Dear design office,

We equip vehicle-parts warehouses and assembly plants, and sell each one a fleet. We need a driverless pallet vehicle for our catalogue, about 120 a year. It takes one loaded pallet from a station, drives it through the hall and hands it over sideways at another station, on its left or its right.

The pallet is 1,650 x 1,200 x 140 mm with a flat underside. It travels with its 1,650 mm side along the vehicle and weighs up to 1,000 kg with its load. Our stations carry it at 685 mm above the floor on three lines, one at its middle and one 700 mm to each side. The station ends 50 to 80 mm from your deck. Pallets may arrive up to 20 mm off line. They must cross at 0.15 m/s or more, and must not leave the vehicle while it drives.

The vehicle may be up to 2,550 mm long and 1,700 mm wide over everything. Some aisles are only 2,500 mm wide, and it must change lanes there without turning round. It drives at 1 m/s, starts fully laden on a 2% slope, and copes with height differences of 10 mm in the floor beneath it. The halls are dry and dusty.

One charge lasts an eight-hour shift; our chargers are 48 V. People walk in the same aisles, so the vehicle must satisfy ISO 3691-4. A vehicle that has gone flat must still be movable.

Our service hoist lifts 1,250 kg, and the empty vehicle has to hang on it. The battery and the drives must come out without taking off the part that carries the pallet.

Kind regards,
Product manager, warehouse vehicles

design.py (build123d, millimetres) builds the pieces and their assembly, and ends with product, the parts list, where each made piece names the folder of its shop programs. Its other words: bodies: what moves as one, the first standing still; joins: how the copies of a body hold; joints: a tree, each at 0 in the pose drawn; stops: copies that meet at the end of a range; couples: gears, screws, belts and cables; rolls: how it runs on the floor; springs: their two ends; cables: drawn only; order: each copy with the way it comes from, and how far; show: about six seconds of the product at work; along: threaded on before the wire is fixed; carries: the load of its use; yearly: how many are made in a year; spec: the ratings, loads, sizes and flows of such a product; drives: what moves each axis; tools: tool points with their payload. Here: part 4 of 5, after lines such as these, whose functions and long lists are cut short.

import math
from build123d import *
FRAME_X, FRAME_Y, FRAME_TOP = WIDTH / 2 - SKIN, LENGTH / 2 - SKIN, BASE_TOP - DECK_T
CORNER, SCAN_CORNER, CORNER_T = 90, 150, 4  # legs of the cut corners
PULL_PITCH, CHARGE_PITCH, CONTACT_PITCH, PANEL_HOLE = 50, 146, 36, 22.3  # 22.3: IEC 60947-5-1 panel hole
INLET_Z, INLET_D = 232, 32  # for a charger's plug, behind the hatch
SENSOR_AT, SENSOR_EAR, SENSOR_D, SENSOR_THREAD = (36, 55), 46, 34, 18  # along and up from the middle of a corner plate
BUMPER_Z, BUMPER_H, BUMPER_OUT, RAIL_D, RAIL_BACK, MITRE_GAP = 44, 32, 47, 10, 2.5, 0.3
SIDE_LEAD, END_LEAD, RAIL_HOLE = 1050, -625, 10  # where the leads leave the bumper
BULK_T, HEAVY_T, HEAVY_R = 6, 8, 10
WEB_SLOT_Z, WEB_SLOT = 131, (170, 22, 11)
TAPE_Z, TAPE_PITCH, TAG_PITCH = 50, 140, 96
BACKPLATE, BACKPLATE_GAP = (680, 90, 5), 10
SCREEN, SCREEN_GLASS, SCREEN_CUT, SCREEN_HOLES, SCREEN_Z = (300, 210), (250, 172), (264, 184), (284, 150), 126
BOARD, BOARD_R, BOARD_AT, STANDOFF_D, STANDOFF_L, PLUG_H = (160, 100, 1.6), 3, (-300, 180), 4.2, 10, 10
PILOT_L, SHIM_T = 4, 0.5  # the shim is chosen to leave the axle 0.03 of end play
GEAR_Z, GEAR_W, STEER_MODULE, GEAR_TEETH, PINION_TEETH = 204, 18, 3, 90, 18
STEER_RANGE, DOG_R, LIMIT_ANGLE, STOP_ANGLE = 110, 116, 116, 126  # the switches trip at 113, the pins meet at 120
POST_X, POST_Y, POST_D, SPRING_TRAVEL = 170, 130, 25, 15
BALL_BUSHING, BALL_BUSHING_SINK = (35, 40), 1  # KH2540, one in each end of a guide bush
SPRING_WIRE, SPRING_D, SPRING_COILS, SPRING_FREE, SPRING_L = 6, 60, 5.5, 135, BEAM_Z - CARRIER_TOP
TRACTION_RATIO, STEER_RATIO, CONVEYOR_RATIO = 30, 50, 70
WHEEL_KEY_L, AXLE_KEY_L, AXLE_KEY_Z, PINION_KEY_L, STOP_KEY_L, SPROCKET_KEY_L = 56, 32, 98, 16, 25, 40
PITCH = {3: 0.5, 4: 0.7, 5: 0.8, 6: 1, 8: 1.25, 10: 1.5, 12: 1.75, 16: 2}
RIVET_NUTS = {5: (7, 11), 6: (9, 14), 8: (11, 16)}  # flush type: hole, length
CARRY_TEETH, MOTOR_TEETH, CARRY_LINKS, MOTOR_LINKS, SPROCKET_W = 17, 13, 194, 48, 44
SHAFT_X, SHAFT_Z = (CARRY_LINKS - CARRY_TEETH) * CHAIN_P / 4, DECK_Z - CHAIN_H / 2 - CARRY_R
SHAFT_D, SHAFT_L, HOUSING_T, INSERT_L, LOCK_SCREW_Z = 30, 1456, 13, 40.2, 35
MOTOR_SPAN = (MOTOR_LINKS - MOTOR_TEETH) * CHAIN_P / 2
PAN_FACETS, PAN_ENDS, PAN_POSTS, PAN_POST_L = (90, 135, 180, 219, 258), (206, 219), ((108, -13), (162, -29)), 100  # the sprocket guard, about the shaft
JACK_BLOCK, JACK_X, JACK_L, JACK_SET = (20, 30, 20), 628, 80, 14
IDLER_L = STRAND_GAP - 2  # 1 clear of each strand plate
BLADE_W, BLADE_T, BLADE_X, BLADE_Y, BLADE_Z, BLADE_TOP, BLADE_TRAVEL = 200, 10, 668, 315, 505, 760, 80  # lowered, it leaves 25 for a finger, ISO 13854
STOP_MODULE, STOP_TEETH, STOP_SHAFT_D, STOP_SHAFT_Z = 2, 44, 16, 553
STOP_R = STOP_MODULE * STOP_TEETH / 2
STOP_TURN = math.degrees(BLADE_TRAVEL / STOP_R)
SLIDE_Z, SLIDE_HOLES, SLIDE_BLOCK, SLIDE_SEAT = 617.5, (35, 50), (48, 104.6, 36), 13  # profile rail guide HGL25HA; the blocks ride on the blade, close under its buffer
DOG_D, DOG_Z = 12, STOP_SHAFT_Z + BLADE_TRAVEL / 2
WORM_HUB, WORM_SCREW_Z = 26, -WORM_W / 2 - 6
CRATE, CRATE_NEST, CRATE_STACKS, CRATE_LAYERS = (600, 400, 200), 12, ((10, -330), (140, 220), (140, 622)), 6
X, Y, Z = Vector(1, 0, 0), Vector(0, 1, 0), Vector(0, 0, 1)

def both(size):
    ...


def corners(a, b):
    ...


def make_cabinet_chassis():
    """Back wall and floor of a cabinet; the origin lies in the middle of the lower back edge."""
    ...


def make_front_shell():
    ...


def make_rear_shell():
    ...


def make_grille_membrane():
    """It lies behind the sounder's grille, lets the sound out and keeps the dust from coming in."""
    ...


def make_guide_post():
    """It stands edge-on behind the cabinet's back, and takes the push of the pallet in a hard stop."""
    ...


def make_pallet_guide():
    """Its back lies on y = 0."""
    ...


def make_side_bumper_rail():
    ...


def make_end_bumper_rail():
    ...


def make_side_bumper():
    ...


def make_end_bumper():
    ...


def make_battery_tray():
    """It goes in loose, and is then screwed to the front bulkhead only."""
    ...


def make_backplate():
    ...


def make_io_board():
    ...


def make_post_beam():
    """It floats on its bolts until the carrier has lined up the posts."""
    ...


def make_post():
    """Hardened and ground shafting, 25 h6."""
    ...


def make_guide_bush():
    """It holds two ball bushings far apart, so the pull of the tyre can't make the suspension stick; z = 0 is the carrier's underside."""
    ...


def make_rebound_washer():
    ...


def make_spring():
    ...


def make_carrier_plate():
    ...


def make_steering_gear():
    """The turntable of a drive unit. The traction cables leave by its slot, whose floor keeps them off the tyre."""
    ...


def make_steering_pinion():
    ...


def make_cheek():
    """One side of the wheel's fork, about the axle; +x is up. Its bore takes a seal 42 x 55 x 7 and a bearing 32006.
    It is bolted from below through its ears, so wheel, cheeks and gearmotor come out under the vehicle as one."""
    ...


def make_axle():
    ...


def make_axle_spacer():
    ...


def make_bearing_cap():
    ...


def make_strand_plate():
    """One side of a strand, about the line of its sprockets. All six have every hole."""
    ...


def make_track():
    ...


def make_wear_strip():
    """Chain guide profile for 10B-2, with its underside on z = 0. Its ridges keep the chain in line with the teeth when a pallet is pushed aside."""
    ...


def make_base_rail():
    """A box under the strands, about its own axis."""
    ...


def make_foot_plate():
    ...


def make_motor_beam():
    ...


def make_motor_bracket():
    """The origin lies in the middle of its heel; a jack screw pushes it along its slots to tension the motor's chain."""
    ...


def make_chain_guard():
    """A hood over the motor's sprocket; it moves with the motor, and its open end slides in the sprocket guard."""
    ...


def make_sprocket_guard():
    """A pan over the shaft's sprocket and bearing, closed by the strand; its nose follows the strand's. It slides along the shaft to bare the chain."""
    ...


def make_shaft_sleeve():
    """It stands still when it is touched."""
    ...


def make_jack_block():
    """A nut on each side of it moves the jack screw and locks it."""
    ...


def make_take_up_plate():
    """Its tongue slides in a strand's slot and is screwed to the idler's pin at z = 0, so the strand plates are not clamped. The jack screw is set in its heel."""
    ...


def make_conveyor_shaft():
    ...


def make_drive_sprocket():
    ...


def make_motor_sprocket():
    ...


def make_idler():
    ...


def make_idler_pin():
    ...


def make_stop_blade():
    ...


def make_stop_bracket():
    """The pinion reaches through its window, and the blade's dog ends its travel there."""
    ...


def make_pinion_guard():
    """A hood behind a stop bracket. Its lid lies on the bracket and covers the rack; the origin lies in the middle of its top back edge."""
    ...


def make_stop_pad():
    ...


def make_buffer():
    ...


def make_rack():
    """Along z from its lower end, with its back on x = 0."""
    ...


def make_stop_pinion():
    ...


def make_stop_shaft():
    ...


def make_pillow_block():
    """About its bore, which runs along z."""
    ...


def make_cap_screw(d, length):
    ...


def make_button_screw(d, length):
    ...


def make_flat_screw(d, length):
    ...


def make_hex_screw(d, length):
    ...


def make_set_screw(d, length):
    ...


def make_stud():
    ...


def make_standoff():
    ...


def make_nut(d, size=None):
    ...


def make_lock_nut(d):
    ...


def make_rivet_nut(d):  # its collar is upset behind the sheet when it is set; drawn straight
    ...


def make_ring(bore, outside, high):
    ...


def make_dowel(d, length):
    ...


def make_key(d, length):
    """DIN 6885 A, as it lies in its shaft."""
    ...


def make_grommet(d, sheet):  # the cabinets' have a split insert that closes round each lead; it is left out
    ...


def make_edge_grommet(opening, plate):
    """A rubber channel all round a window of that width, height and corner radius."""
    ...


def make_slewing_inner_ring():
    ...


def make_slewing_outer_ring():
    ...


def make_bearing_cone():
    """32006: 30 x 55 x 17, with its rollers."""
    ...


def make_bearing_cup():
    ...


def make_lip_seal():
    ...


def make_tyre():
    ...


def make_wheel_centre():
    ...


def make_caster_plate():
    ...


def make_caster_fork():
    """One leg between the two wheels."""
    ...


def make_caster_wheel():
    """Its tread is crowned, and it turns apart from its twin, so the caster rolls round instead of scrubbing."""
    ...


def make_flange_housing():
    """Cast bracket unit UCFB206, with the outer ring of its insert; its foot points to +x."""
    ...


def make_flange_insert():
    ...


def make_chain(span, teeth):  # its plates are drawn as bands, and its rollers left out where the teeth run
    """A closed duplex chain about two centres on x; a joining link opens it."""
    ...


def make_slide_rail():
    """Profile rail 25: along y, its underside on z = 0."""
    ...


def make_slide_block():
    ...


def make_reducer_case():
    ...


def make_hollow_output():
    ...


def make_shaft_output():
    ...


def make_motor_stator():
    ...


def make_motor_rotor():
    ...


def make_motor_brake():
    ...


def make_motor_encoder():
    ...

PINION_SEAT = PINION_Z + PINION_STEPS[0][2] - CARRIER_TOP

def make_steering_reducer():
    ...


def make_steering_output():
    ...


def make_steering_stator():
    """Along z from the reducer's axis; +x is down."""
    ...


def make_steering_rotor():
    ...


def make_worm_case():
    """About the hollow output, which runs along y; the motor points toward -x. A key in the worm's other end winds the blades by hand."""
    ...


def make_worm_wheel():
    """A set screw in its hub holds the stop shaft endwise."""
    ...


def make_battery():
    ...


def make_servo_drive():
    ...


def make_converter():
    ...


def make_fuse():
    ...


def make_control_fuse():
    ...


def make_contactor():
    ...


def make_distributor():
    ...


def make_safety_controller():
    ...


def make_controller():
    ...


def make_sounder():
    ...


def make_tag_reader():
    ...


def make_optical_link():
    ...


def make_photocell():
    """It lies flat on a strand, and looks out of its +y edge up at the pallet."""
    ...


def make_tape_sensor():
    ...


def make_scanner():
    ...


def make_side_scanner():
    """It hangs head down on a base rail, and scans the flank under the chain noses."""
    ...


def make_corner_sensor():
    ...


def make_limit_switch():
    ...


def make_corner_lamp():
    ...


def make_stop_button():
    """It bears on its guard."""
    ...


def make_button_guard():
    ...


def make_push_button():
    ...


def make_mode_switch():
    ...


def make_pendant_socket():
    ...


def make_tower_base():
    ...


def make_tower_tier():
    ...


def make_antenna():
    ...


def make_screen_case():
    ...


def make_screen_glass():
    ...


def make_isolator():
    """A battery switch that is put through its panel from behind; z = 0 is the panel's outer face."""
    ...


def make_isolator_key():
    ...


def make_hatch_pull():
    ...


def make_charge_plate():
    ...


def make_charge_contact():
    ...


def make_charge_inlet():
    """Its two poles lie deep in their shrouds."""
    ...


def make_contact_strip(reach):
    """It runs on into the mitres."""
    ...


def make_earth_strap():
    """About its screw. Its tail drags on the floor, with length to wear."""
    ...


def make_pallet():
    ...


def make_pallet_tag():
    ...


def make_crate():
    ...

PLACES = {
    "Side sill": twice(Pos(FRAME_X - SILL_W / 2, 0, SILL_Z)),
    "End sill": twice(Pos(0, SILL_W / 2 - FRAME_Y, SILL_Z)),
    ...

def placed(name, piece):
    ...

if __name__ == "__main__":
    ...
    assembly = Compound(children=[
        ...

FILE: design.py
        *placed("Web grommet", make_edge_grommet(WEB_SLOT, HEAVY_T)),  # Web grommet
        *placed("Side bumper rail", make_side_bumper_rail()),  # Side bumper rail
        *placed("End bumper rail", make_end_bumper_rail()),  # End bumper rail
        *placed("Side bumper", make_side_bumper()),  # Side bumper
        *placed("End bumper", make_end_bumper()),  # End bumper
        *placed("Side contact strip", make_contact_strip(FRAME_Y)),  # Side contact strip
        *placed("End contact strip", make_contact_strip(FRAME_X)),  # End contact strip
        *placed("Bumper screw", make_button_screw(4, 8)),  # Bumper screw
        *placed("Rail grommet", make_grommet(RAIL_HOLE, RAIL_BACK)),  # Rail grommet
        *placed("Scanner", make_scanner()),  # Scanner
        *placed("Scanner screw", make_cap_screw(4, 10)),  # Scanner screw
        *placed("Corner sensor", make_corner_sensor()),  # Corner sensor
        *placed("Sensor nut", make_nut(SENSOR_THREAD, (24, 4))),  # Sensor nut
        *placed("Side scanner", make_side_scanner()),  # Side scanner
        *placed("Side scanner screw", make_cap_screw(4, 12)),  # Side scanner screw
        *placed("Corner lamp", make_corner_lamp()),  # Corner lamp
        *placed("Lamp nut", make_nut(12, (18, 6))),  # Lamp nut
        *placed("Tape sensor", make_tape_sensor()),  # Tape sensor
        *placed("Tape sensor screw", make_cap_screw(5, 16)),  # Tape sensor screw
        *placed("Earth strap", make_earth_strap()),  # Earth strap
        *placed("Strap screw", make_button_screw(6, 10)),  # Strap screw
        *placed("Isolator", make_isolator()),  # Isolator
        *placed("Isolator nut", make_nut(22, (28, 6))),  # Isolator nut
        *placed("Isolator key", make_isolator_key()),  # Isolator key
        *placed("Hatch pull", make_hatch_pull()),  # Hatch pull
        *placed("Pull screw", make_button_screw(4, 8)),  # Pull screw
        *placed("Charge plate", make_charge_plate()),  # Charge plate
        *placed("Charge contact", make_charge_contact()),  # Charge contact
        *placed("Charge plate screw", make_button_screw(5, 10)),  # Charge plate screw
        *placed("Charge inlet", make_charge_inlet()),  # Charge inlet
        *placed("Inlet nut", make_nut(INLET_D, (41, 7))),  # Inlet nut
        *placed("Caster plate", make_caster_plate()),  # Caster plate
        *placed("Caster fork", make_caster_fork()),  # Caster fork
        *placed("Caster wheel", make_caster_wheel()),  # Caster wheel
        *placed("Caster bolt", make_cap_screw(10, 30)),  # Caster bolt
        *placed("Caster nut", make_lock_nut(10)),  # Caster nut
        *placed("Battery tray", make_battery_tray()),  # Battery tray
        *placed("Tray screw", make_button_screw(6, 10)),  # Tray screw
        *placed("Battery", make_battery()),  # Battery
        *placed("Battery bolt", make_cap_screw(8, 20)),  # Battery bolt
        *placed("Battery nut", make_rivet_nut(8)),  # Battery nut
        *placed("Tag reader", make_tag_reader()),  # Tag reader
        *placed("Tag reader screw", make_cap_screw(3, 8)),  # Tag reader screw
        *placed("Traction drive", make_servo_drive()),  # Traction drive
        *placed("Steering drive", make_servo_drive()),  # Steering drive
        *placed("Stop driver", make_servo_drive()),  # Stop driver
        *placed("Conveyor drive", make_servo_drive()),  # Conveyor drive
        *placed("Converter", make_converter()),  # Converter
        *placed("Drive screw", make_cap_screw(5, 12)),  # Drive screw
        *placed("Backplate", make_backplate()),  # Backplate
        *placed("Backplate spacer", make_ring(5.3, 10, BACKPLATE_GAP)),  # Backplate spacer
        *placed("Backplate screw", make_cap_screw(5, 25)),  # Backplate screw
        *placed("Fuse", make_fuse()),  # Fuse
        *placed("Control fuse", make_control_fuse()),  # Control fuse
        *placed("Charge fuse", make_fuse()),  # Charge fuse
        *placed("Contactor", make_contactor()),  # Contactor
        *placed("Charge contactor", make_contactor()),  # Charge contactor
        *placed("Distributor", make_distributor()),  # Distributor
        *placed("Power gear screw", make_cap_screw(5, 10)),  # Power gear screw
        *placed("Charge gear screw", make_cap_screw(5, 12)),  # Charge gear screw
        *placed("Charge gear nut", make_rivet_nut(5)),  # Charge gear nut
        *placed("Cabinet chassis", make_cabinet_chassis()),  # Cabinet chassis
        *placed("Guide post", make_guide_post()),  # Guide post
        *placed("Cabinet bolt", make_cap_screw(8, 20)),  # Cabinet bolt
        *placed("Front shell", make_front_shell()),  # Front shell
        *placed("Rear shell", make_rear_shell()),  # Rear shell
        *placed("Shell screw", make_button_screw(5, 12)),  # Shell screw
        *placed("Shell nut", make_rivet_nut(5)),  # Shell nut
        *placed("Pallet guide", make_pallet_guide()),  # Pallet guide
        *placed("Guide screw", make_flat_screw(5, 20)),  # Guide screw
        *placed("Guide nut", make_rivet_nut(5)),  # Guide nut
        *placed("IO board", make_io_board()),  # IO board
        *placed("Board standoff", make_ring(3, STANDOFF_D, STANDOFF_L)),  # Board standoff
        *placed("Board screw", make_cap_screw(3, 6)),  # Board screw
        *placed("Safety controller", make_safety_controller()),  # Safety controller
        *placed("Vehicle controller", make_controller()),  # Vehicle controller
        *placed("Radio", make_controller()),  # Radio
        *placed("Sounder", make_sounder()),  # Sounder
        *placed("Grille membrane", make_grille_membrane()),  # Grille membrane
        *placed("Unit screw", make_cap_screw(3, 8)),  # Unit screw
        *placed("Screen case", make_screen_case()),  # Screen case
        *placed("Screen glass", make_screen_glass()),  # Screen glass
        *placed("Screen screw", make_button_screw(4, 8)),  # Screen screw
        *placed("Button guard", make_button_guard()),  # Button guard
        *placed("Stop button", make_stop_button()),  # Stop button
        *placed("Tower base", make_tower_base()),  # Tower base
        *placed("Green tier", make_tower_tier()),  # Green tier
        *placed("Amber tier", make_tower_tier()),  # Amber tier
        *placed("Red tier", make_tower_tier()),  # Red tier
        *placed("Panel nut", make_nut(22, (28, 6))),  # Panel nut
        *placed("Antenna", make_antenna()),  # Antenna
        *placed("Antenna nut", make_nut(22, (28, 6))),  # Antenna nut
        *placed("Reset button", make_push_button()),  # Reset button
        *placed("Mode switch", make_mode_switch()),  # Mode switch
        *placed("Brake release", make_push_button()),  # Brake release
        *placed("Pendant socket", make_pendant_socket()),  # Pendant socket
        *placed("Control nut", make_nut(22, (28, 6))),  # Control nut
        *placed("Post beam", make_post_beam()),  # Post beam
        *placed("Beam bolt", make_cap_screw(8, 25)),  # Beam bolt
        *placed("Post", make_post()),  # Post
        *placed("Post screw", make_flat_screw(10, 25)),  # Post screw
        *placed("Rebound washer", make_rebound_washer()),  # Rebound washer
        *placed("Rebound screw", make_button_screw(10, 25)),  # Rebound screw
        *placed("Spring", make_spring()),  # Spring
        *placed("Guide bush", make_guide_bush()),  # Guide bush
        *placed("Ball bushing", make_ring(POST_D + 0.04, *BALL_BUSHING)),  # Ball bushing
        *placed("Bush screw", make_cap_screw(6, 20)),  # Bush screw
        *placed("Carrier plate", make_carrier_plate()),  # Carrier plate
        *placed("Stop pin", make_dowel(12, 36)),  # Stop pin
        *placed("Limit switch", make_limit_switch()),  # Limit switch
        *placed("Switch nut", make_nut(12, (18, 6))),  # Switch nut
        *placed("Slewing outer ring", make_slewing_outer_ring()),  # Slewing outer ring
        *placed("Slewing inner ring", make_slewing_inner_ring()),  # Slewing inner ring
        *placed("Outer ring bolt", make_cap_screw(8, 30)),  # Outer ring bolt
        *placed("Inner ring bolt", make_cap_screw(8, 30)),  # Inner ring bolt
        *placed("Steering reducer", make_steering_reducer()),  # Steering reducer
        *placed("Steering output", make_steering_output()),  # Steering output
        *placed("Steering stator", make_steering_stator()),  # Steering stator
        *placed("Steering rotor", make_steering_rotor()),  # Steering rotor
        *placed("Steering motor screw", make_cap_screw(6, 20)),  # Steering motor screw
        *placed("Steering pinion", make_steering_pinion()),  # Steering pinion
        *placed("Pinion key", make_key(20, PINION_KEY_L)),  # Pinion key
        *placed("Pinion washer", make_ring(8.4, 24, 2)),  # Pinion washer
        *placed("Pinion screw", make_cap_screw(8, 16)),  # Pinion screw
        *placed("Steering gear", make_steering_gear()),  # Steering gear
        *placed("Steering dog", make_dowel(12, 36)),  # Steering dog
        *placed("Cheek", make_cheek()),  # Cheek
        *placed("Cheek dowel", make_dowel(8, 24)),  # Cheek dowel
        *placed("Cheek bolt", make_cap_screw(10, 35)),  # Cheek bolt
        *placed("Lip seal", make_lip_seal()),  # Lip seal
        *placed("Bearing cone", make_bearing_cone()),  # Bearing cone
        *placed("Bearing cup", make_bearing_cup()),  # Bearing cup
        *placed("Bearing shim", make_ring(45, 54.9, SHIM_T)),  # Bearing shim
        *placed("Bearing cap", make_bearing_cap()),  # Bearing cap
        *placed("Flange screw", make_cap_screw(8, 25)),  # Flange screw
        *placed("Axle", make_axle()),  # Axle
        *placed("Axle spacer", make_axle_spacer()),  # Axle spacer
        *placed("Wheel key", make_key(35, WHEEL_KEY_L)),  # Wheel key
        *placed("Axle key", make_key(25, AXLE_KEY_L)),  # Axle key
        *placed("Tyre", make_tyre()),  # Tyre
        *placed("Wheel centre", make_wheel_centre()),  # Wheel centre
        *placed("Traction reducer", make_reducer_case()),  # Traction reducer
        *placed("Traction output", make_hollow_output()),  # Traction output
        *placed("Traction stator", make_motor_stator()),  # Traction stator
        *placed("Traction rotor", make_motor_rotor()),  # Traction rotor
        *placed("Traction brake", make_motor_brake()),  # Traction brake
        *placed("Traction encoder", make_motor_encoder()),  # Traction encoder
        *placed("Foot plate", make_foot_plate()),  # Foot plate
        *placed("Foot bolt", make_cap_screw(8, 30)),  # Foot bolt
        *placed("Stud", make_stud()),  # Stud
        *placed("Foot nut", make_nut(16)),  # Foot nut
        *placed("Levelling nut", make_nut(16)),  # Levelling nut
        *placed("Top nut", make_nut(16)),  # Top nut
        *placed("Base rail", make_base_rail()),  # Base rail
        *placed("Stop pad", make_stop_pad()),  # Stop pad
        *placed("Strand plate", make_strand_plate()),  # Strand plate
        *placed("Track", make_track()),  # Track
        *placed("Wear strip", make_wear_strip()),  # Wear strip
        *placed("Strip screw", make_flat_screw(4, 12)),  # Strip screw
        *placed("Motor beam", make_motor_beam()),  # Motor beam
        *placed("Jack block", make_jack_block()),  # Jack block
        *placed("Jack screw", make_hex_screw(8, JACK_L)),  # Jack screw
        *placed("Jack nut", make_nut(8)),  # Jack nut
        *placed("Take-up plate", make_take_up_plate()),  # Take-up plate
        *placed("Take-up screw", make_cap_screw(10, 50)),  # Take-up screw
        *placed("Idler", make_idler()),  # Idler
        *placed("Idler pin", make_idler_pin()),  # Idler pin
        *placed("Idler inner ring", make_ring(20, 27, 12)),  # Idler inner ring
        *placed("Idler outer ring", make_ring(27.1, 42, 12)),  # Idler outer ring
        *placed("Idler spacer", make_ring(20.1, 26, (IDLER_L - SPROCKET_W) / 2)),  # Idler spacer
        *placed("Conveyor shaft", make_conveyor_shaft()),  # Conveyor shaft
        *placed("Shaft sleeve", make_shaft_sleeve()),  # Shaft sleeve
        *placed("Drive sprocket", make_drive_sprocket()),  # Drive sprocket
        *placed("Motor sprocket", make_motor_sprocket()),  # Motor sprocket
        *placed("Sprocket key", make_key(SHAFT_D, SPROCKET_KEY_L)),  # Sprocket key
        *placed("Sprocket set screw", make_set_screw(6, 16)),  # Sprocket set screw
        *placed("Motor set screw", make_set_screw(6, 8)),  # Motor set screw
        *placed("Flange housing", make_flange_housing()),  # Flange housing
        *placed("Flange insert", make_flange_insert()),  # Flange insert
        *placed("Locking screw", make_set_screw(6, 6)),  # Locking screw
        *placed("Housing screw", make_cap_screw(8, 20)),  # Housing screw
        *placed("Carrying chain", make_chain(2 * SHAFT_X, CARRY_TEETH)),  # Carrying chain
        *placed("Motor chain", make_chain(MOTOR_SPAN, MOTOR_TEETH)),  # Motor chain
        *placed("Motor bracket", make_motor_bracket()),  # Motor bracket
        *placed("Bracket washer", make_ring(10.5, 20, 2)),  # Bracket washer
        *placed("Bracket bolt", make_cap_screw(10, 25)),  # Bracket bolt
        *placed("Conveyor reducer", make_reducer_case()),  # Conveyor reducer
        *placed("Conveyor output", make_shaft_output()),  # Conveyor output
        *placed("Conveyor stator", make_motor_stator()),  # Conveyor stator
        *placed("Conveyor rotor", make_motor_rotor()),  # Conveyor rotor
        *placed("Conveyor brake", make_motor_brake()),  # Conveyor brake
        *placed("Conveyor encoder", make_motor_encoder()),  # Conveyor encoder
        *placed("Conveyor motor screw", make_cap_screw(8, 20)),  # Conveyor motor screw
        *placed("Chain guard", make_chain_guard()),  # Chain guard
        *placed("Guard screw", make_button_screw(4, 10)),  # Guard screw
        *placed("Sprocket guard", make_sprocket_guard()),  # Sprocket guard
        *placed("Guard standoff", make_standoff()),  # Guard standoff
        *placed("Standoff screw", make_button_screw(6, 12)),  # Standoff screw
        *placed("Photocell", make_photocell()),  # Photocell
        *placed("Photocell screw", make_cap_screw(4, 16)),  # Photocell screw
        *placed("Optical link", make_optical_link()),  # Optical link
        *placed("Link screw", make_cap_screw(4, 12)),  # Link screw
        *placed("Stop shaft", make_stop_shaft()),  # Stop shaft
        *placed("Stop key", make_key(16, STOP_KEY_L)),  # Stop key
        *placed("Stop pinion", make_stop_pinion()),  # Stop pinion
        *placed("Pinion set screw", make_set_screw(6, 10)),  # Pinion set screw
        *placed("Worm case", make_worm_case()),  # Worm case
        *placed("Worm wheel", make_worm_wheel()),  # Worm wheel
        *placed("Worm set screw", make_set_screw(5, 5)),  # Worm set screw
        *placed("Worm screw", make_cap_screw(6, 55)),  # Worm screw
        *placed("Pillow block", make_pillow_block()),  # Pillow block
        *placed("Pillow screw", make_cap_screw(6, 35)),  # Pillow screw
        *placed("Stop bracket", make_stop_bracket()),  # Stop bracket
        *placed("Stop bracket bolt", make_flat_screw(10, 30)),  # Stop bracket bolt
        *placed("Pinion guard", make_pinion_guard()),  # Pinion guard
        *placed("Pinion guard screw", make_button_screw(4, 10)),  # Pinion guard screw
        *placed("Slide block", make_slide_block()),  # Slide block
        *placed("Slide block screw", make_flat_screw(6, 16)),  # Slide block screw
        *placed("Slide rail", make_slide_rail()),  # Slide rail
        *placed("Slide rail screw", make_cap_screw(6, 25)),  # Slide rail screw
        *placed("Stop blade", make_stop_blade()),  # Stop blade
        *placed("Buffer", make_buffer()),  # Buffer
        *placed("Rack", make_rack()),  # Rack
        *placed("Rack screw", make_flat_screw(6, 20)),  # Rack screw
        *placed("Blade dog", make_dowel(DOG_D, 60)),  # Blade dog
        *placed("Pallet", make_pallet()),  # Pallet
        *placed("Pallet tag", make_pallet_tag()),  # Pallet tag
        *placed("Crate", make_crate()),  # Crate
    ])

# What the pieces are

S235, S355, DC01, DX51D = "mild steel S235", "structural steel S355", "steel DC01", "galvanised steel DX51D"
C45, CRMO, FREE, SHAFTING = "steel C45", "alloy steel 42CrMo4", "free-cutting steel 11SMnPb30", "hardened shaft steel"
AL6063, BRONZE, EPDM, HDPE = "aluminium 6063-T6", "phosphor bronze", "rubber EPDM", "HDPE"
RED, GREY, PALE, ZINC, BLACKENED = "#d41f3f paint", "#a9abab paint", "#f2f2ee paint", "zinc steel", "blackened steel"
BLACK, YELLOW, CASE, TREAD = "black plastic", "#f2c21a plastic", "dark grey plastic", "#b8641e rubber"
WHEEL_MOTOR = "planetary gearbox 30:1 with servo motor 48 V 1 kW 3.2 Nm 3000 rpm, spring brake 24 V 18 W and PL d sine-cosine encoder"
STEER_MOTOR = "right-angle planetary gearbox 50:1 with servo motor 48 V 400 W 1.27 Nm 3000 rpm and PL d absolute encoder"
DECK_MOTOR = "planetary gearbox 70:1 with brushless motor 48 V 750 W 2.4 Nm 3000 rpm, spring brake 24 V 18 W and Hall encoder"
STOP_MOTOR = "DC motor 24 V 40 W with self-locking worm gearbox, 9 Nm 13 rpm, encoder, limit switches and hand-winding socket"
SLEWING, TAPERED = "sealed crossed-roller bearing RU148, 90x210x25", "tapered roller bearing 32006, 30x55x17"
SEALED_BALL = "ball bearing 6004-2RS, 20x42x12, sealed on both sides"
FLANGE_UNIT, GUIDEWAY = "sealed cast-iron bracket bearing unit UCFB206 with locking screws", "profile rail guide HGL25HA, rail 185 with one long block"
CASTER, COLLECTOR = "twin-wheel swivel caster 2 x 125x50, crowned polyurethane, 1000 kg", "charging collector 48 V 60 A"
TYRE = "drive wheel 200x80, antistatic polyurethane cast on an iron centre, bore 35 H7 with keyway, 1000 kg"
PANEL, SIGNAL = "touchscreen panel 12 inch 24 V 10 W", "LED signal tower 45 mm 24 V 3 W"
SAFETY_SCANNER = "safety laser scanner type 3, PL d, 270 deg, 5 m, switched fields, 24 V 6 W"


def made(folder, material, finish, **more):
    return {"folder": folder, "material": material, "finish": finish, **more}


def bought(name, finish, grams, **more):
    return {"bought": name, "finish": finish, "grams": grams, **more}


def inner(d, at, start, end, pitch=None):
    return {"male": False, "d": d, "pitch": pitch or PITCH[d], "from": [*at, start], "to": [*at, end]}


def outer(d, start, end, pitch=None):
    return {**inner(d, (0, 0), start, end, pitch), "male": True}


PIECES = {
    "Side sill": made("side_sill", S235, RED),
    "End sill": made("end_sill", S235, RED),
    "Corner plate": made("corner_plate", S235, RED),
    "Scanner plate": made("scanner_plate", S235, RED),
    "End bulkhead": made("end_bulkhead", S355, RED),
    "Mid bulkhead": made("mid_bulkhead", S355, RED),
    "Top rail": made("top_rail", S235, RED),
    "Girder": made("girder", S235, RED),
    "Girder rib": made("girder_rib", S235, RED),
    "Deck beam": made("deck_beam", S235, RED),
    "Tray lug": made("tray_lug", S235, RED),
    "Ballast bar": made("ballast_bar", S235, RED),
    "Corner gusset": made("corner_gusset", S235, RED),
    "Scanner gusset": made("scanner_gusset", S235, RED),
    "Lifting lug": made("lifting_lug", S235, RED),
    "Cover lug": made("cover_lug", S235, RED),
    "Isolator bracket": made("isolator_bracket", S235, RED),
    "Charge bracket": made("charge_bracket", S235, RED),
    "End cover": made("end_cover", DC01, RED),
    "End cover screw": {"bought": "ISO7380 M6x10"},
    "Eye bolt": bought("swivel eye bolt M12, grade 10, 750 kg in any direction", ZINC, 190, material="steel", threads=[outer(12, 0, -18)]),
    "Service hatch": made("service_hatch", DC01, RED),
    "Side cover": made("side_cover", DC01, RED),
    "Side cover screw": {"bought": "ISO7380 M6x10"},
    "Sill screw": {"bought": "ISO7380 M6x16"},
    "Sill nut": bought("flush steel rivet nut M6", ZINC, 4, material="steel", threads=[inner(6, (0, 0), 0, -RIVET_NUTS[6][1])]),
    "Deck plate": made("deck_plate", S235, RED),
    "Deck screw": {"bought": "ISO7380 M6x12"},
    "Seam screw": {"bought": "ISO7380 M5x12"},
    "Seam nut": bought("flush steel rivet nut M5", ZINC, 2, material="steel", threads=[inner(5, (0, 0), 0, -RIVET_NUTS[5][1])]),
    "Deck seal": bought("oil-proof T sealing strip 16 x 4, 1296 long", "black rubber", 55, material="rubber NBR"),
    "Deck lid": made("deck_lid", S235, RED),
    "Lid screw": {"bought": "ISO7380 M5x12"},
    "Lid nut": bought("flush steel rivet nut M5", ZINC, 2, material="steel", threads=[inner(5, (0, 0), 0, -RIVET_NUTS[5][1])]),
    "Deck grommet": bought("split cable entry grommet IP54 for a 60 hole, one lead", "black rubber", 40, material="rubber NBR"),
    "Motor grommet": bought("split cable entry grommet IP54 for a 60 hole, three leads", "black rubber", 40, material="rubber NBR"),
    "Grommet": bought("split cable entry grommet IP54 for a 60 hole, up to 14 leads", "black rubber", 40),
    "Lead grommet": bought("open grommet 12 for a 16 hole", "black rubber", 1, material=EPDM),
    "Bulkhead grommet": bought("open grommet 12 for a 16 hole in 6 mm plate", "black rubber", 1, material=EPDM),
    "Lane grommet": bought("grommet strip for 6 mm plate, 262 long", "black rubber", 11, material=EPDM),
    "Power grommet": bought("grommet strip for 6 mm plate, 386 long", "black rubber", 16, material=EPDM),
    "Web grommet": bought("grommet strip for 8 mm plate, 365 long", "black rubber", 17, material=EPDM),
    "Side bumper rail": made("side_bumper_rail", AL6063, "black anodised aluminium"),
    "End bumper rail": made("end_bumper_rail", AL6063, "black anodised aluminium"),
    "Side bumper": made("side_bumper", EPDM, "black rubber"),
    "End bumper": made("end_bumper", EPDM, "black rubber"),
    "Side contact strip": bought("safety contact strip 8k2, 2268 long", "black rubber", 227, material="TPE"),
    "End contact strip": bought("safety contact strip 8k2, 1418 long", "black rubber", 142, material="TPE"),
    "Bumper screw": {"bought": "ISO7380 M4x8"},
    "Rail grommet": bought("open grommet 6 for a 10 hole", "black rubber", 1, material=EPDM),
    "Scanner": bought(SAFETY_SCANNER, BLACK, 800),
    "Scanner screw": {"bought": "ISO4762 M4x10"},
    "Corner sensor": bought("ultrasonic warning sensor M18, 24 V 1 W", BLACK, 60, threads=[outer(SENSOR_THREAD, 0, -24, 1)]),
    "Sensor nut": bought("thin nut M18x1", "nickel", 8, material="steel", threads=[inner(SENSOR_THREAD, (0, 0), 0, 4, 1)]),
    "Side scanner": bought(SAFETY_SCANNER + ", plug at the side", BLACK, 800),
    "Side scanner screw": {"bought": "ISO4762 M4x12"},
    "Corner lamp": bought("LED marker lamp 24 V 1 W", "#d9f2c4 plastic", 35, threads=[outer(12, 0, -14, 1)]),
    "Lamp nut": {"bought": "ISO4035 M12x1"},
    "Tape sensor": bought("magnetic tape sensor, CANopen, 24 V 2 W", BLACK, 250, threads=[inner(5, (x, 0), 0, 12) for x in both(TAPE_PITCH)]),
    "Tape sensor screw": {"bought": "ISO4762 M5x16"},
    "Earth strap": bought("conductive rubber earth strap 25 x 3 x 130 with a brass eyelet", "black rubber", 14, material="rubber NBR"),
    "Strap screw": {"bought": "ISO7380 M6x10"},
    "Isolator": bought("battery isolator switch 48 V 150 A", BLACK, 190, threads=[outer(22, 12, -CORNER_T, 1.5)]),
    "Isolator nut": bought("panel nut M22x1.5", BLACK, 3, threads=[inner(22, (0, 0), 0, 6, 1.5)]),
    "Isolator key": bought("lever of a battery isolator", "#e8e2e2 plastic", 12),
    "Hatch pull": bought("bridge handle, holes 50", "chrome", 60, threads=[inner(4, (0, y), 0, 9) for y in both(PULL_PITCH)]),
    "Pull screw": {"bought": "ISO7380 M4x8"},
    "Charge plate": bought(COLLECTOR, "#8f93b8 plastic", 330, threads=[inner(5, (x, 0), 0, 8.5) for x in both(CHARGE_PITCH)]),
    "Charge contact": bought(COLLECTOR, "nickel", 85),
    "Charge plate screw": {"bought": "ISO7380 M5x10"},
    "Charge inlet": bought("finger-safe charging socket M32, two poles, 60 V 40 A", BLACK, 70, threads=[outer(INLET_D, 0, -34, 1.5)]),
    "Inlet nut": bought("panel nut M32x1.5", BLACK, 6, threads=[inner(INLET_D, (0, 0), 0, 7, 1.5)]),
    "Caster plate": bought(CASTER, ZINC, 1600),
    "Caster fork": bought(CASTER, ZINC, 1450),
    "Caster wheel": bought(CASTER, TREAD, 1800),
    "Caster bolt": {"bought": "ISO4762 M10x30"},
    "Caster nut": {"bought": "ISO7040 M10"},
    "Battery tray": made("battery_tray", DX51D, ZINC),
    "Tray screw": {"bought": "ISO7380 M6x10"},
    "Battery": bought("LiFePO4 battery 48 V 120 Ah with BMS protection and thermistors", "#30343a paint", 65000),
    "Battery bolt": {"bought": "ISO4762 M8x20"},
    "Battery nut": bought("flush steel rivet nut M8", ZINC, 7, material="steel", threads=[inner(8, (0, 0), 0, -RIVET_NUTS[8][1])]),
    "Tag reader": bought("RFID floor tag reader, CANopen, 24 V 2 W", BLACK, 300),
    "Tag reader screw": {"bought": "ISO4762 M3x8"},
    "Traction drive": bought("servo drive 48 V 30 A, 60 A peak, CANopen, STO, brake and encoder leads passed through", CASE, 700),
    "Steering drive": bought("servo drive 48 V 15 A, 30 A peak, CANopen, STO, encoder lead passed through", CASE, 600),
    "Stop driver": bought("DC motor driver 48 V in, 24 V 5 A out, CANopen, STO, reverses on an obstacle", CASE, 450),
    "Conveyor drive": bought("servo drive 48 V 30 A, 60 A peak, CANopen, STO, brake lead passed through", CASE, 700),
    "Converter": bought("isolated DC/DC converter 48 V to 24 V 240 W, four fused outputs, diode-coupled standby input", "aluminium", 750),
    "Drive screw": {"bought": "ISO4762 M5x12"},
    "Backplate": made("backplate", S235, ZINC),
    "Backplate spacer": bought("steel spacer 10 x 5.3 x 10", ZINC, 4),
    "Backplate screw": {"bought": "ISO4762 M5x25"},
    "Fuse": bought("fuse 125 A 80 V in a covered holder", BLACK, 130),
    "Control fuse": bought("fuse 10 A 80 V in a covered holder", BLACK, 50),
    "Charge fuse": bought("fuse 80 A 80 V in a covered holder", BLACK, 130),
    "Contactor": bought("DC contactor 48 V 150 A with mirror contact and relay-switched precharge resistor, coil 24 V 6 W", BLACK, 430),
    "Charge contactor": bought("DC contactor 48 V 150 A with mirror contact and covered studs, no resistor, coil 24 V 6 W", BLACK, 400),
    "Distributor": bought("fused two-pole distribution block 48 V 160 A", CASE, 350),
    "Power gear screw": {"bought": "ISO4762 M5x10"},
    "Charge gear screw": {"bought": "ISO4762 M5x12"},
    "Charge gear nut": bought("flush steel rivet nut M5", ZINC, 2, material="steel", threads=[inner(5, (0, 0), 0, -RIVET_NUTS[5][1])]),
    "Cabinet chassis": made("cabinet_chassis", DC01, RED),
    "Guide post": made("guide_post", S355, ZINC),
    "Cabinet bolt": {"bought": "ISO4762 M8x20"},
    "Front shell": made("front_shell", DC01, RED),
    "Rear shell": made("rear_shell", DC01, RED),
    "Shell screw": {"bought": "ISO7380 M5x12"},
    "Shell nut": bought("flush steel rivet nut M5", ZINC, 2, material="steel", threads=[inner(5, (0, 0), 0, -RIVET_NUTS[5][1])]),
    "Pallet guide": made("pallet_guide", HDPE, BLACK),
    "Guide screw": {"bought": "ISO10642 M5x20"},
    "Guide nut": bought("flush steel rivet nut M5", ZINC, 2, material="steel", threads=[inner(5, (0, 0), 0, -RIVET_NUTS[5][1])]),
    "IO board": made("io_board", "FR4", "green"),
    "Board standoff": {"bought": "STANDOFF M3x10"},
    "Board screw": {"bought": "ISO4762 M3x6"},
    "Safety controller": bought("two-channel safety controller PL d with speed and angle monitor and force-guided relay outputs, 24 V 6 W", YELLOW, 450),
    "Vehicle controller": bought("AGV controller, CANopen and Ethernet, 24 V 12 W", CASE, 700),
    "Radio": bought("WLAN client with CAN gateway, 24 V 5 W", CASE, 450),
    "Sounder": bought("voice sounder 24 V 5 W", BLACK, 450),
    "Grille membrane": bought("self-adhesive dust-tight acoustic membrane 140 x 90", BLACK, 4),
    "Unit screw": {"bought": "ISO4762 M3x8"},
    "Screen case": bought(PANEL, "#e6e4ea plastic", 1500, threads=[inner(4, at, 0, 8) for at in corners(*SCREEN_HOLES)]),
    "Screen glass": bought(PANEL, "#4a7fc0 plastic", 220),
    "Screen screw": {"bought": "ISO7380 M4x8"},
    "Button guard": bought("guard collar for a stop button", YELLOW, 25),
    "Stop button": bought("emergency stop button 22 mm, two NC contacts", "#c8141e plastic", 60, threads=[outer(22, 0, -20, 1.5)]),
    "Tower base": bought(SIGNAL, "white plastic", 70, threads=[outer(22, 0, -16, 1.5)]),
    "Green tier": bought(SIGNAL, "#7ee06a plastic", 35),
    "Amber tier": bought(SIGNAL, "#f09a30 plastic", 35),
    "Red tier": bought(SIGNAL, "#d0202a plastic", 35),
    "Panel nut": bought("panel nut M22x1.5", BLACK, 3, threads=[inner(22, (0, 0), 0, 6, 1.5)]),
    "Antenna": bought("WLAN puck antenna", BLACK, 45, threads=[outer(22, 0, -16, 1.5)]),
    "Antenna nut": bought("panel nut M22x1.5", BLACK, 3, threads=[inner(22, (0, 0), 0, 6, 1.5)]),
    "Reset button": bought("push button 22 mm, one NO contact", "#2456b4 plastic", 35, threads=[outer(22, 0, -14, 1.5)]),
    "Mode switch": bought("key switch 22 mm, auto, manual and tow", BLACK, 55, threads=[outer(22, 0, -14, 1.5)]),
    "Brake release": bought("push button 22 mm, hold to run, two NO contacts", BLACK, 40, threads=[outer(22, 0, -14, 1.5)]),
    "Pendant socket": bought("panel socket 22 mm, 10 signal poles and 2 of 24 V 8 A", BLACK, 40, threads=[outer(22, 0, -14, 1.5)]),
    "Control nut": bought("panel nut M22x1.5", BLACK, 3, threads=[inner(22, (0, 0), 0, 6, 1.5)]),
    "Post beam": made("post_beam", S235, ZINC),
    "Beam bolt": {"bought": "ISO4762 M8x25"},
    "Post": made("post", SHAFTING, "steel"),
    "Post screw": {"bought": "ISO10642 M10x25"},
    "Rebound washer": made("rebound_washer", FREE, ZINC),
    "Rebound screw": {"bought": "ISO7380 M10x25"},
    "Spring": made("spring", "spring steel", "blackened steel"),
    "Guide bush": made("guide_bush", FREE, BLACKENED),
    "Ball bushing": bought("linear ball bushing KH2540, 25x35x40, sealed and greased", "steel", 66),
    "Bush screw": {"bought": "ISO4762 M6x20"},
    "Carrier plate": made("carrier_plate", S235, ZINC),
    "Stop pin": {"bought": "ISO2338 12x36"},
    "Limit switch": bought("inductive switch M12, 4 mm range, 24 V", "nickel", 25, threads=[outer(12, 45, 0, 1)]),
    "Switch nut": {"bought": "ISO4035 M12x1"},
    "Slewing outer ring": bought(SLEWING, "steel", 3100),
    "Slewing inner ring": bought(SLEWING, "steel", 1800),
    "Outer ring bolt": {"bought": "ISO4762 M8x30"},
    "Inner ring bolt": {"bought": "ISO4762 M8x30"},
    "Steering reducer": bought(STEER_MOTOR, "aluminium", 2400),
    "Steering output": bought(STEER_MOTOR, "steel", 800, threads=[inner(8, (0, 0), PINION_SEAT - 19.5, PINION_SEAT - 1.5)]),
    "Steering stator": bought(STEER_MOTOR, "black paint", 1000),
    "Steering rotor": bought(STEER_MOTOR, "steel", 400),
    "Steering motor screw": {"bought": "ISO4762 M6x20"},
    "Steering pinion": made("steering_pinion", C45, BLACKENED),
    "Pinion key": bought("parallel key DIN 6885 A 6x6x16", "steel", 4),
    "Pinion washer": bought("large washer ISO 7093 M8", ZINC, 6),
    "Pinion screw": {"bought": "ISO4762 M8x16"},
    "Steering gear": made("steering_gear", C45, BLACKENED),
    "Steering dog": {"bought": "ISO2338 12x36"},
    "Cheek": made("cheek", S355, ZINC),
    "Cheek dowel": {"bought": "ISO2338 8x24"},
    "Cheek bolt": {"bought": "ISO4762 M10x35"},
    "Lip seal": bought("radial shaft seal 42x55x7 NBR", "black rubber", 12, material="rubber NBR"),
    "Bearing cone": bought(TAPERED, "steel", 110),
    "Bearing cup": bought(TAPERED, "steel", 60),
    "Bearing shim": bought("shim ring DIN 988 45x55x0.5", "steel", 3),
    "Bearing cap": made("bearing_cap", FREE, ZINC),
    "Flange screw": {"bought": "ISO4762 M8x25"},
    "Axle": made("axle", CRMO, "steel"),
    "Axle spacer": made("axle_spacer", C45, "steel"),
    "Wheel key": bought("parallel key DIN 6885 A 10x8x56", "steel", 34),
    "Axle key": bought("parallel key DIN 6885 A 8x7x32", "steel", 14),
    "Tyre": bought(TYRE, TREAD, 830),
    "Wheel centre": bought(TYRE, "dark grey paint", 5400, material="cast iron"),
    "Traction reducer": bought(WHEEL_MOTOR, "aluminium", 2600),
    "Traction output": bought(WHEEL_MOTOR, "steel", 900),
    "Traction stator": bought(WHEEL_MOTOR, "black paint", 2700),
    "Traction rotor": bought(WHEEL_MOTOR, "steel", 1000),
    "Traction brake": bought(WHEEL_MOTOR, ZINC, 800),
    "Traction encoder": bought(WHEEL_MOTOR, BLACK, 150),
    "Foot plate": made("foot_plate", S235, ZINC),
    "Foot bolt": {"bought": "ISO4762 M8x30"},
    "Stud": {"bought": "ROD M16x125"},
    "Foot nut": {"bought": "ISO4032 M16"},
    "Levelling nut": {"bought": "ISO4032 M16"},
    "Top nut": {"bought": "ISO4032 M16"},
    "Base rail": made("base_rail", S235, GREY),
    "Stop pad": made("stop_pad", S235, GREY),
    "Strand plate": made("strand_plate", S235, GREY),
    "Track": made("track", S235, GREY),
    "Wear strip": made("wear_strip", HDPE, "#2f6b3c plastic"),
    "Strip screw": {"bought": "ISO10642 M4x12"},
    "Motor beam": made("motor_beam", S235, GREY),
    "Jack block": made("jack_block", S235, GREY),
    "Jack screw": {"bought": "ISO4017 M8x80"},
    "Jack nut": {"bought": "ISO4032 M8"},
    "Take-up plate": made("take_up_plate", S235, BLACKENED),
    "Take-up screw": {"bought": "ISO4762 M10x50"},
    "Idler": made("idler", C45, BLACKENED),
    "Idler pin": made("idler_pin", C45, "steel"),
    "Idler inner ring": bought(SEALED_BALL, "steel", 24),
    "Idler outer ring": bought(SEALED_BALL, "steel", 45),
    "Idler spacer": bought("distance ring 20x26x2", "steel", 3),

    "Conveyor shaft": made("conveyor_shaft", C45, "steel"),
    "Shaft sleeve": made("shaft_sleeve", HDPE, BLACK),
    "Drive sprocket": made("drive_sprocket", C45, BLACKENED),
    "Motor sprocket": made("motor_sprocket", C45, BLACKENED),
    "Sprocket key": bought("parallel key DIN 6885 A 8x7x40", "steel", 17),
    "Sprocket set screw": {"bought": "ISO4026 M6x16"},
    "Motor set screw": {"bought": "ISO4026 M6x8"},
    "Flange housing": bought(FLANGE_UNIT, "dark grey paint", 720, material="cast iron"),
    "Flange insert": bought(FLANGE_UNIT, "steel", 230, threads=[{**inner(6, (0, 0), 0, 0), "from": [0, -21, LOCK_SCREW_Z], "to": [0, -SHAFT_D / 2, LOCK_SCREW_Z]}]),
    "Locking screw": {"bought": "ISO4026 M6x6"},
    "Housing screw": {"bought": "ISO4762 M8x20"},
    "Carrying chain": bought("duplex roller chain 10B-2, straight plates, 194 links", BLACKENED, 6200),
    "Motor chain": bought("duplex roller chain 10B-2, 48 links", BLACKENED, 1440),
    "Motor bracket": made("motor_bracket", S235, GREY),
    "Bracket washer": {"bought": "ISO7089 M10"},
    "Bracket bolt": {"bought": "ISO4762 M10x25"},
    "Conveyor reducer": bought(DECK_MOTOR, "aluminium", 2600),
    "Conveyor output": bought(DECK_MOTOR, "steel", 900),
    "Conveyor stator": bought(DECK_MOTOR, "black paint", 2300),
    "Conveyor rotor": bought(DECK_MOTOR, "steel", 1000),
    "Conveyor brake": bought(DECK_MOTOR, ZINC, 800),
    "Conveyor encoder": bought(DECK_MOTOR, BLACK, 150),
    "Conveyor motor screw": {"bought": "ISO4762 M8x20"},
    "Chain guard": made("chain_guard", DC01, GREY),
    "Guard screw": {"bought": "ISO7380 M4x10"},
    "Sprocket guard": made("sprocket_guard", DC01, GREY),
    "Guard standoff": bought("hexagon standoff M6x100, male and female", ZINC, 66, material="steel", threads=[outer(6, 0, -8), inner(6, (0, 0), PAN_POST_L, PAN_POST_L - 14)]),
    "Standoff screw": {"bought": "ISO7380 M6x12"},
    "Photocell": bought("side-looking diffuse photocell 24 V", BLACK, 20),
    "Photocell screw": {"bought": "ISO4762 M4x16"},
    "Optical link": bought("optical station link 24 V 1 W", CASE, 60),
    "Link screw": {"bought": "ISO4762 M4x12"},
    "Stop shaft": made("stop_shaft", C45, "steel"),
    "Stop key": bought("parallel key DIN 6885 A 5x5x25", "steel", 5),
    "Stop pinion": made("stop_pinion", C45, BLACKENED),
    "Pinion set screw": {"bought": "ISO4026 M6x10"},
    "Worm case": bought(STOP_MOTOR, "dark grey paint", 1500),
    "Worm wheel": bought(STOP_MOTOR, "bronze", 300, threads=[{**inner(5, (0, 0), 0, 0), "from": [0, -WORM_HUB / 2, WORM_SCREW_Z], "to": [0, -STOP_SHAFT_D / 2, WORM_SCREW_Z]}]),
    "Worm set screw": {"bought": "ISO4026 M5x5"},
    "Worm screw": {"bought": "ISO4762 M6x55"},
    "Pillow block": made("pillow_block", BRONZE, "bronze"),
    "Pillow screw": {"bought": "ISO4762 M6x35"},
    "Stop bracket": made("stop_bracket", S355, ZINC),
    "Stop bracket bolt": {"bought": "ISO10642 M10x30"},
    "Pinion guard": made("pinion_guard", DC01, GREY),
    "Pinion guard screw": {"bought": "ISO7380 M4x10"},
    "Slide block": bought(GUIDEWAY, "steel", 570, threads=[inner(6, at, SLIDE_BLOCK[2], SLIDE_BLOCK[2] - 8) for at in corners(*SLIDE_HOLES)]),
    "Slide block screw": {"bought": "ISO10642 M6x16", "finish": ZINC},
    "Slide rail": bought(GUIDEWAY, "steel", 590),
    "Slide rail screw": {"bought": "ISO4762 M6x25"},
    "Stop blade": made("stop_blade", S355, PALE),
    "Buffer": bought("cellular polyurethane buffer plate 190x84x12", "black rubber", 95, material="foam"),
    "Rack": made("rack", C45, BLACKENED),
    "Rack screw": {"bought": "ISO10642 M6x20", "finish": ZINC},
    "Blade dog": {"bought": "ISO2338 12x60"},
    "Pallet": bought("pallet 1650 x 1200", "#d98a1e paint", 45000, prop=True),
    "Pallet tag": bought("pallet tag", "white plastic", 20, prop=True),
    "Crate": bought("stacking crate 600 x 400 x 200", "#151517 plastic", 2200, prop=True),
    "Rail strut": made("rail_strut", S235, RED),
}

# Copies by name


def every(*pieces):
    return [f"{piece}-{k + 1}" for piece in pieces for k in range(len(PLACES[piece]))]


def share(k, parts, *pieces):
    """The k-th of so many equal shares of each piece's copies."""
    return [copy for piece in pieces for n in [len(PLACES[piece]) // parts] for copy in every(piece)[k * n:(k + 1) * n]]


def place_of(copy):
    piece, number = copy.rsplit("-", 1)
    return PLACES[piece][int(number) - 1]


def vector(v):
    return [round(c, 4) + 0.0 for c in v]


def axis_of(copy):
    return vector(place_of(copy).z_axis.direction)


def hinge(name, base, copy, **more):
    """A body of that name turns about the z axis of one of its copies."""
    return {"name": name, "type": "hinge", "on": base, "moves": name, "at": vector(place_of(copy).position), "axis": axis_of(copy), **more}


def slide(name, base, copy, way, low, high, **more):
    return {"name": name, "type": "slide", "on": base, "moves": name, "at": vector(place_of(copy).position), "axis": vector(way), "range": [low, high], **more}


bodies, joints, joins, couples, stops, springs, drives = {"frame": []}, [], [], [], [], [], []


def join(kind, firsts, seconds):
    """Each of the first copies to its share of the second."""
    joins.extend([a, seconds[k * len(seconds) // len(firsts)], kind] for k, a in enumerate(firsts))


# Screws in tapped holes and set screws are set with threadlocker, which is not listed as a join

# Frame and conveyor frame: MIG fillet welds
for piece in ("End bulkhead", "Mid bulkhead"):
    joins += [[a, b, "weld"] for a in every(piece) for b in every("Side sill", "Top rail")]
    join("weld", every("Girder"), every(piece))
    join("weld", every("Girder rib"), every(piece))
join("weld", every("Girder rib"), every("Girder"))
join("weld", every("Rail strut"), every("Girder"))
join("weld", every("Rail strut"), every("Top rail")[::-1] + every("Top rail"))
joins += [["Deck beam-1", rail, "weld"] for rail in every("Top rail")]
join("weld", every("Tray lug"), every("Mid bulkhead"))
joins += [[a, b, "weld"] for a in every("Ballast bar") for b in every("Mid bulkhead")]
join("weld", every("Corner gusset", "Scanner gusset"), every("Corner plate", "Scanner plate"))
join("weld", every("Corner plate"), every("Side sill"))
join("weld", every("Scanner plate"), every("Side sill")[::-1])
for piece in ("Corner plate", "Scanner plate"):
    join("weld", every(piece), every("End sill"))
for piece in ("Lifting lug", "Cover lug"):
    join("weld", every(piece), every("End bulkhead"))
joins += [["Isolator bracket-1", "Side sill-1", "weld"], ["Isolator bracket-1", "Top rail-1", "weld"], ["Charge bracket-1", "Side sill-1", "weld"]]
joins += [[a, b, "weld"] for a in every("Strand plate") for b in every("Base rail")]
joins += [[a, "Motor beam-1", "weld"] for a in every("Strand plate")[2:]]
join("weld", every("Strand plate"), every("Track"))
join("weld", every("Stop pad"), every("Base rail"))
join("weld", every("Jack block"), every("Strand plate") + ["Base rail-2"])

for piece, seat in (("Stop pin", "Carrier plate"), ("Steering dog", "Steering gear"), ("Cheek dowel", "Cheek"), ("Lip seal", "Cheek"), ("Bearing cone", "Axle"),
                    ("Idler inner ring", "Idler pin"), ("Idler outer ring", "Idler"), ("Blade dog", "Stop blade"), ("Board standoff", "Cabinet chassis")):
    join("press", every(piece), every(seat))
join("press", every("Isolator key"), every("Isolator"))
for piece, sheet in (("Sill nut", "Side sill"), ("Shell nut", "Cabinet chassis"), ("Guide nut", "Cabinet chassis"), ("Battery nut", "Battery tray"), ("Charge gear nut", "Battery tray"), ("Lid nut", "Deck plate"),
                     ("Seam nut", "Deck beam")):
    join("crimp", every(piece), every(sheet))
for side in ("Side", "End"):
    join("snap", every(f"{side} bumper"), every(f"{side} bumper rail"))
    join("glue", every(f"{side} contact strip"), every(f"{side} bumper"))
join("snap", every("Grommet"), every("Cabinet chassis"))
for grommet, plates in (("Lead", every("Scanner plate")), ("Lane", every("End bulkhead", "Mid bulkhead")), ("Power", every("Mid bulkhead")), ("Web", every("Girder")[::2]),
                        ("Rail", every("Side bumper rail", "End bumper rail")), ("Deck", ["Deck plate-1"]), ("Motor", ["Deck plate-2"]), ("Bulkhead", ["Mid bulkhead-1"])):
    join("snap", every(f"{grommet} grommet"), plates)
join("glue", every("Buffer"), every("Stop blade"))
join("glue", every("Grille membrane"), every("Front shell", "Rear shell"))
join("glue", every("Deck seal"), every("Deck beam"))
join("glue", every("Pallet tag", "Screen glass"), every("Pallet", "Screen case"))
join("rests", every("Crate"), ["Pallet-1"] * len(CRATE_STACKS) + every("Crate")[:-len(CRATE_STACKS)])

for k, end in enumerate(("front", "rear")):
    n, mine = k + 1, lambda *pieces: share(k, 2, *pieces)
    lift, steer, wheel = f"{end} suspension", f"{end} steering", f"{end} wheel"
    bodies[lift] = mine("Carrier plate", "Guide bush", "Ball bushing", "Bush screw", "Stop pin", "Limit switch", "Switch nut", "Slewing outer ring", "Outer ring bolt", "Steering reducer", "Steering stator", "Steering motor screw")
    bodies[steer] = mine("Steering gear", "Steering dog", "Slewing inner ring", "Inner ring bolt", "Cheek", "Cheek dowel", "Cheek bolt", "Lip seal", "Bearing cup", "Bearing shim", "Bearing cap", "Flange screw",
                         "Traction reducer", "Traction stator", "Traction brake", "Traction encoder")
    bodies[wheel] = mine("Axle", "Axle spacer", "Wheel key", "Axle key", "Wheel centre", "Tyre", "Bearing cone", "Traction output")
    bodies[f"{end} pinion"] = mine("Steering output", "Steering pinion", "Pinion key", "Pinion washer", "Pinion screw")
    bodies[f"{end} steering rotor"], bodies[f"{end} traction rotor"] = mine("Steering rotor"), mine("Traction rotor")
    joints += [slide(lift, "frame", f"Carrier plate-{n}", Z, -SPRING_TRAVEL, SPRING_TRAVEL), hinge(steer, lift, f"Slewing inner ring-{n}", range=[-STEER_RANGE, STEER_RANGE]),
               {**hinge(wheel, steer, f"Axle-{n}"), "axis": [1, 0, 0]}, hinge(f"{end} pinion", lift, f"Steering output-{n}"), hinge(f"{end} steering rotor", lift, f"Steering rotor-{n}"),
               {**hinge(f"{end} traction rotor", steer, f"Traction rotor-{n}"), "axis": [1, 0, 0]}]
    couples += [{"follows": f"{end} pinion", "drive": steer, "ratio": -GEAR_TEETH / PINION_TEETH, "between": mine("Steering pinion", "Steering gear")},
                {"follows": f"{end} steering rotor", "drive": f"{end} pinion", "ratio": STEER_RATIO, "between": mine("Steering rotor", "Steering output"), "unit": True},
                {"follows": f"{end} traction rotor", "drive": wheel, "ratio": TRACTION_RATIO, "between": mine("Traction rotor", "Traction output"), "unit": True}]
    stops += [{"joint": lift, "at": at, "between": [mine("Guide bush")[0], mine(piece)[0]]} for at, piece in ((SPRING_TRAVEL, "Post beam"), (-SPRING_TRAVEL, "Rebound washer"))]
    joins += [[bushing, bush, "press"] for bushing, bush in zip(mine("Ball bushing"), 2 * mine("Guide bush"))]
    springs += [{"copy": copy, "from": [lift, vector(place_of(copy).position)], "to": ["frame", vector(place_of(copy).position + Z * SPRING_L)]} for copy in mine("Spring")]
    drives += [{"joint": wheel, "by": mine("Traction stator", "Traction rotor"), "rated": 85, "peak": 150, "speed": 570, "brake": True},
               {"joint": steer, "by": mine("Steering stator", "Steering rotor"), "rated": 120, "peak": 270, "speed": 45}]  # the drives limit the torque to these

CORNER_NAMES, caster_wheels = ("front left", "front right", "rear left", "rear right"), []
for k, corner in enumerate(CORNER_NAMES):
    bodies[f"{corner} swivel"] = share(k, 4, "Caster fork")
    joints.append(hinge(f"{corner} swivel", "frame", f"Caster fork-{k + 1}"))
    for wheel, copy in zip((f"{corner} caster", f"{corner} twin"), share(k, 4, "Caster wheel")):
        bodies[wheel] = [copy]
        joints.append(hinge(wheel, f"{corner} swivel", copy))
        caster_wheels.append([wheel, copy])

bodies["conveyor"] = every("Conveyor shaft", "Drive sprocket", "Sprocket set screw", "Flange insert", "Locking screw") + ["Motor sprocket-1", "Motor set screw-1"] + every("Sprocket key")[:4]
bodies["conveyor motor"], bodies["conveyor rotor"] = ["Conveyor output-1", "Motor sprocket-2", "Sprocket key-5", "Motor set screw-2"], ["Conveyor rotor-1"]
joints += [hinge("conveyor", "frame", "Conveyor shaft-1"), hinge("conveyor motor", "frame", "Motor sprocket-2"), {**hinge("conveyor rotor", "frame", "Conveyor rotor-1"), "axis": [0, 1, 0]}]
couples += [{"follows": "conveyor motor", "drive": "conveyor", "between": ["Motor sprocket-2", "Motor sprocket-1"], "belt": "Motor chain-1"},
            {"follows": "conveyor rotor", "drive": "conveyor motor", "ratio": CONVEYOR_RATIO, "between": ["Conveyor rotor-1", "Conveyor output-1"], "unit": True}]
drives.append({"joint": "conveyor", "by": ["Conveyor stator-1", "Conveyor rotor-1"], "rated": 120, "peak": 200, "speed": 257, "brake": True})
for k, strand in enumerate(("front idler", "middle idler", "rear idler")):
    bodies[strand] = share(k, 3, "Idler", "Idler outer ring")
    joints.append(hinge(strand, "frame", f"Idler-{k + 1}"))
    couples.append({"follows": strand, "drive": "conveyor", "between": share(k, 3, "Idler", "Drive sprocket"), "belt": f"Carrying chain-{k + 1}"})

for k, side in enumerate(("right", "left")):
    shaft = f"{side} stops"
    bodies[shaft] = share(k, 2, "Stop shaft", "Stop key", "Stop pinion", "Pinion set screw", "Worm wheel", "Worm set screw")
    joints.append(hinge(shaft, "frame", f"Stop shaft-{k + 1}", range=[0, STOP_TURN], holds_by=share(k, 2, "Worm case", "Worm wheel")))
    drives.append({"joint": shaft, "by": share(k, 2, "Worm case", "Worm wheel"), "rated": 9, "peak": 14, "speed": 75})  # after the worm's losses; the two blades ask 5 N m
    for b in (2 * k, 2 * k + 1):
        blade = f"{side} blade {b % 2 + 1}"
        bodies[blade] = share(b, 4, "Stop blade", "Buffer", "Slide block", "Slide block screw", "Rack", "Rack screw", "Blade dog")
        joints.append(slide(blade, "frame", f"Slide block-{2 * b + 1}", Z, -BLADE_TRAVEL, 0))
        couples.append({"follows": blade, "drive": shaft, "ratio": -math.radians(STOP_R), "between": share(b, 4, "Rack", "Stop pinion")})
        stops += [{"joint": blade, "at": at, "between": share(b, 4, "Blade dog", "Stop bracket")} for at in (0, -BLADE_TRAVEL)]

HANDOVER = 450
bodies["load"] = every("Pallet", "Pallet tag", "Crate")
# The pallet lies on the chains, which carry it off to either side by friction
joints.append(slide("load", "frame", "Pallet-1", X, 0, 1400, after={"right stops": STOP_TURN}, loose=True))

# Order of assembly


def put(copies, way=None, travel=200, **more):
    return [{"put": copies, **({"from": vector(way), "travel": travel} if way else {}), **more}]


def seated(copies, travel=60, sense=1):
    """Each copy along its own z axis, as a screw goes in; those that come the same way share a step."""
    ways = dict.fromkeys(tuple(axis_of(copy)) for copy in copies)
    return [step for way in ways for step in put([copy for copy in copies if tuple(axis_of(copy)) == way], Vector(way) * sense, travel)]


def group(name, steps, way, travel=400):
    return [{"group": name, "steps": steps}, *put([f"@{name}"], way, travel)]


def gearmotor(k, parts, name):
    return share(k, parts, *[f"{name} {piece}" for piece in ("reducer", "output", "stator", "rotor", "brake", "encoder")])


def drive_unit(k):
    """The posts stay in the frame; the unit goes onto them from below, and comes off the same way."""
    mine, out = lambda *pieces: share(k, 2, *pieces), X * (2 * k - 1)  # out: toward the traction motor
    posts = []
    for b in (2 * k, 2 * k + 1):
        posts += group(f"beam {b}", put(share(b, 4, "Post beam")) + put(share(b, 4, "Post"), -Z, 30) + seated(share(b, 4, "Post screw")), Z)
    steps = put(mine("Axle")) + put(mine("Wheel key"), Z, 30) + put(mine("Wheel centre", "Tyre"), out) + put(mine("Axle spacer"), out, 120)
    for side, way in enumerate((out, -out)):
        one = lambda *pieces: share(2 * k + side, 4, *pieces)
        steps += group(f"cheek {k}{side}", put(one("Cheek")) + put(one("Lip seal"), -way, 30) + put(one("Cheek dowel"), Z, 40), way, 120) + put(one("Bearing cone", "Bearing cup"), way, 120)
    steps += put(mine("Steering gear"), Z, 60) + seated(mine("Cheek bolt")) + put(mine("Steering dog"), Z, 60) + seated(mine("Bearing shim")) + seated(mine("Bearing cap")) + put(mine("Axle key"), Z, 30)
    steps += put(gearmotor(k, 2, "Traction"), out, 100) + seated(mine("Flange screw"))
    carrier = put(mine("Carrier plate"))
    for b, bush in enumerate(mine("Guide bush")):
        lower, upper = mine("Ball bushing")[b::4]
        carrier += group(f"bush {k}{b}", put([bush]) + put([lower], -Z, 60) + put([upper], Z, 60), -Z, 140)
    carrier += seated(mine("Bush screw")) + put(mine("Stop pin"), Z, 60) + seated(mine("Limit switch")) + seated(mine("Switch nut"))
    carrier += put(mine("Slewing inner ring", "Slewing outer ring"), -Z, 60) + seated(mine("Outer ring bolt"))
    steps += group(f"carrier {k}", carrier, Z, 80) + seated(mine("Inner ring bolt"))
    steps += put(mine("Steering reducer", "Steering output", "Steering stator", "Steering rotor"), Z, 120) + seated(mine("Steering motor screw"))
    steps += put(mine("Pinion key"), place_of(mine("Pinion key")[0]).x_axis.direction, 20) + put(mine("Steering pinion"), -Z, 60) + seated(mine("Pinion washer")) + seated(mine("Pinion screw")) + put(mine("Spring"), Z, 120)
    return posts + group(f"drive unit {k}", steps, -Z) + seated(mine("Rebound washer"), 250) + seated(mine("Rebound screw"), 250) + seated(mine("Beam bolt"))
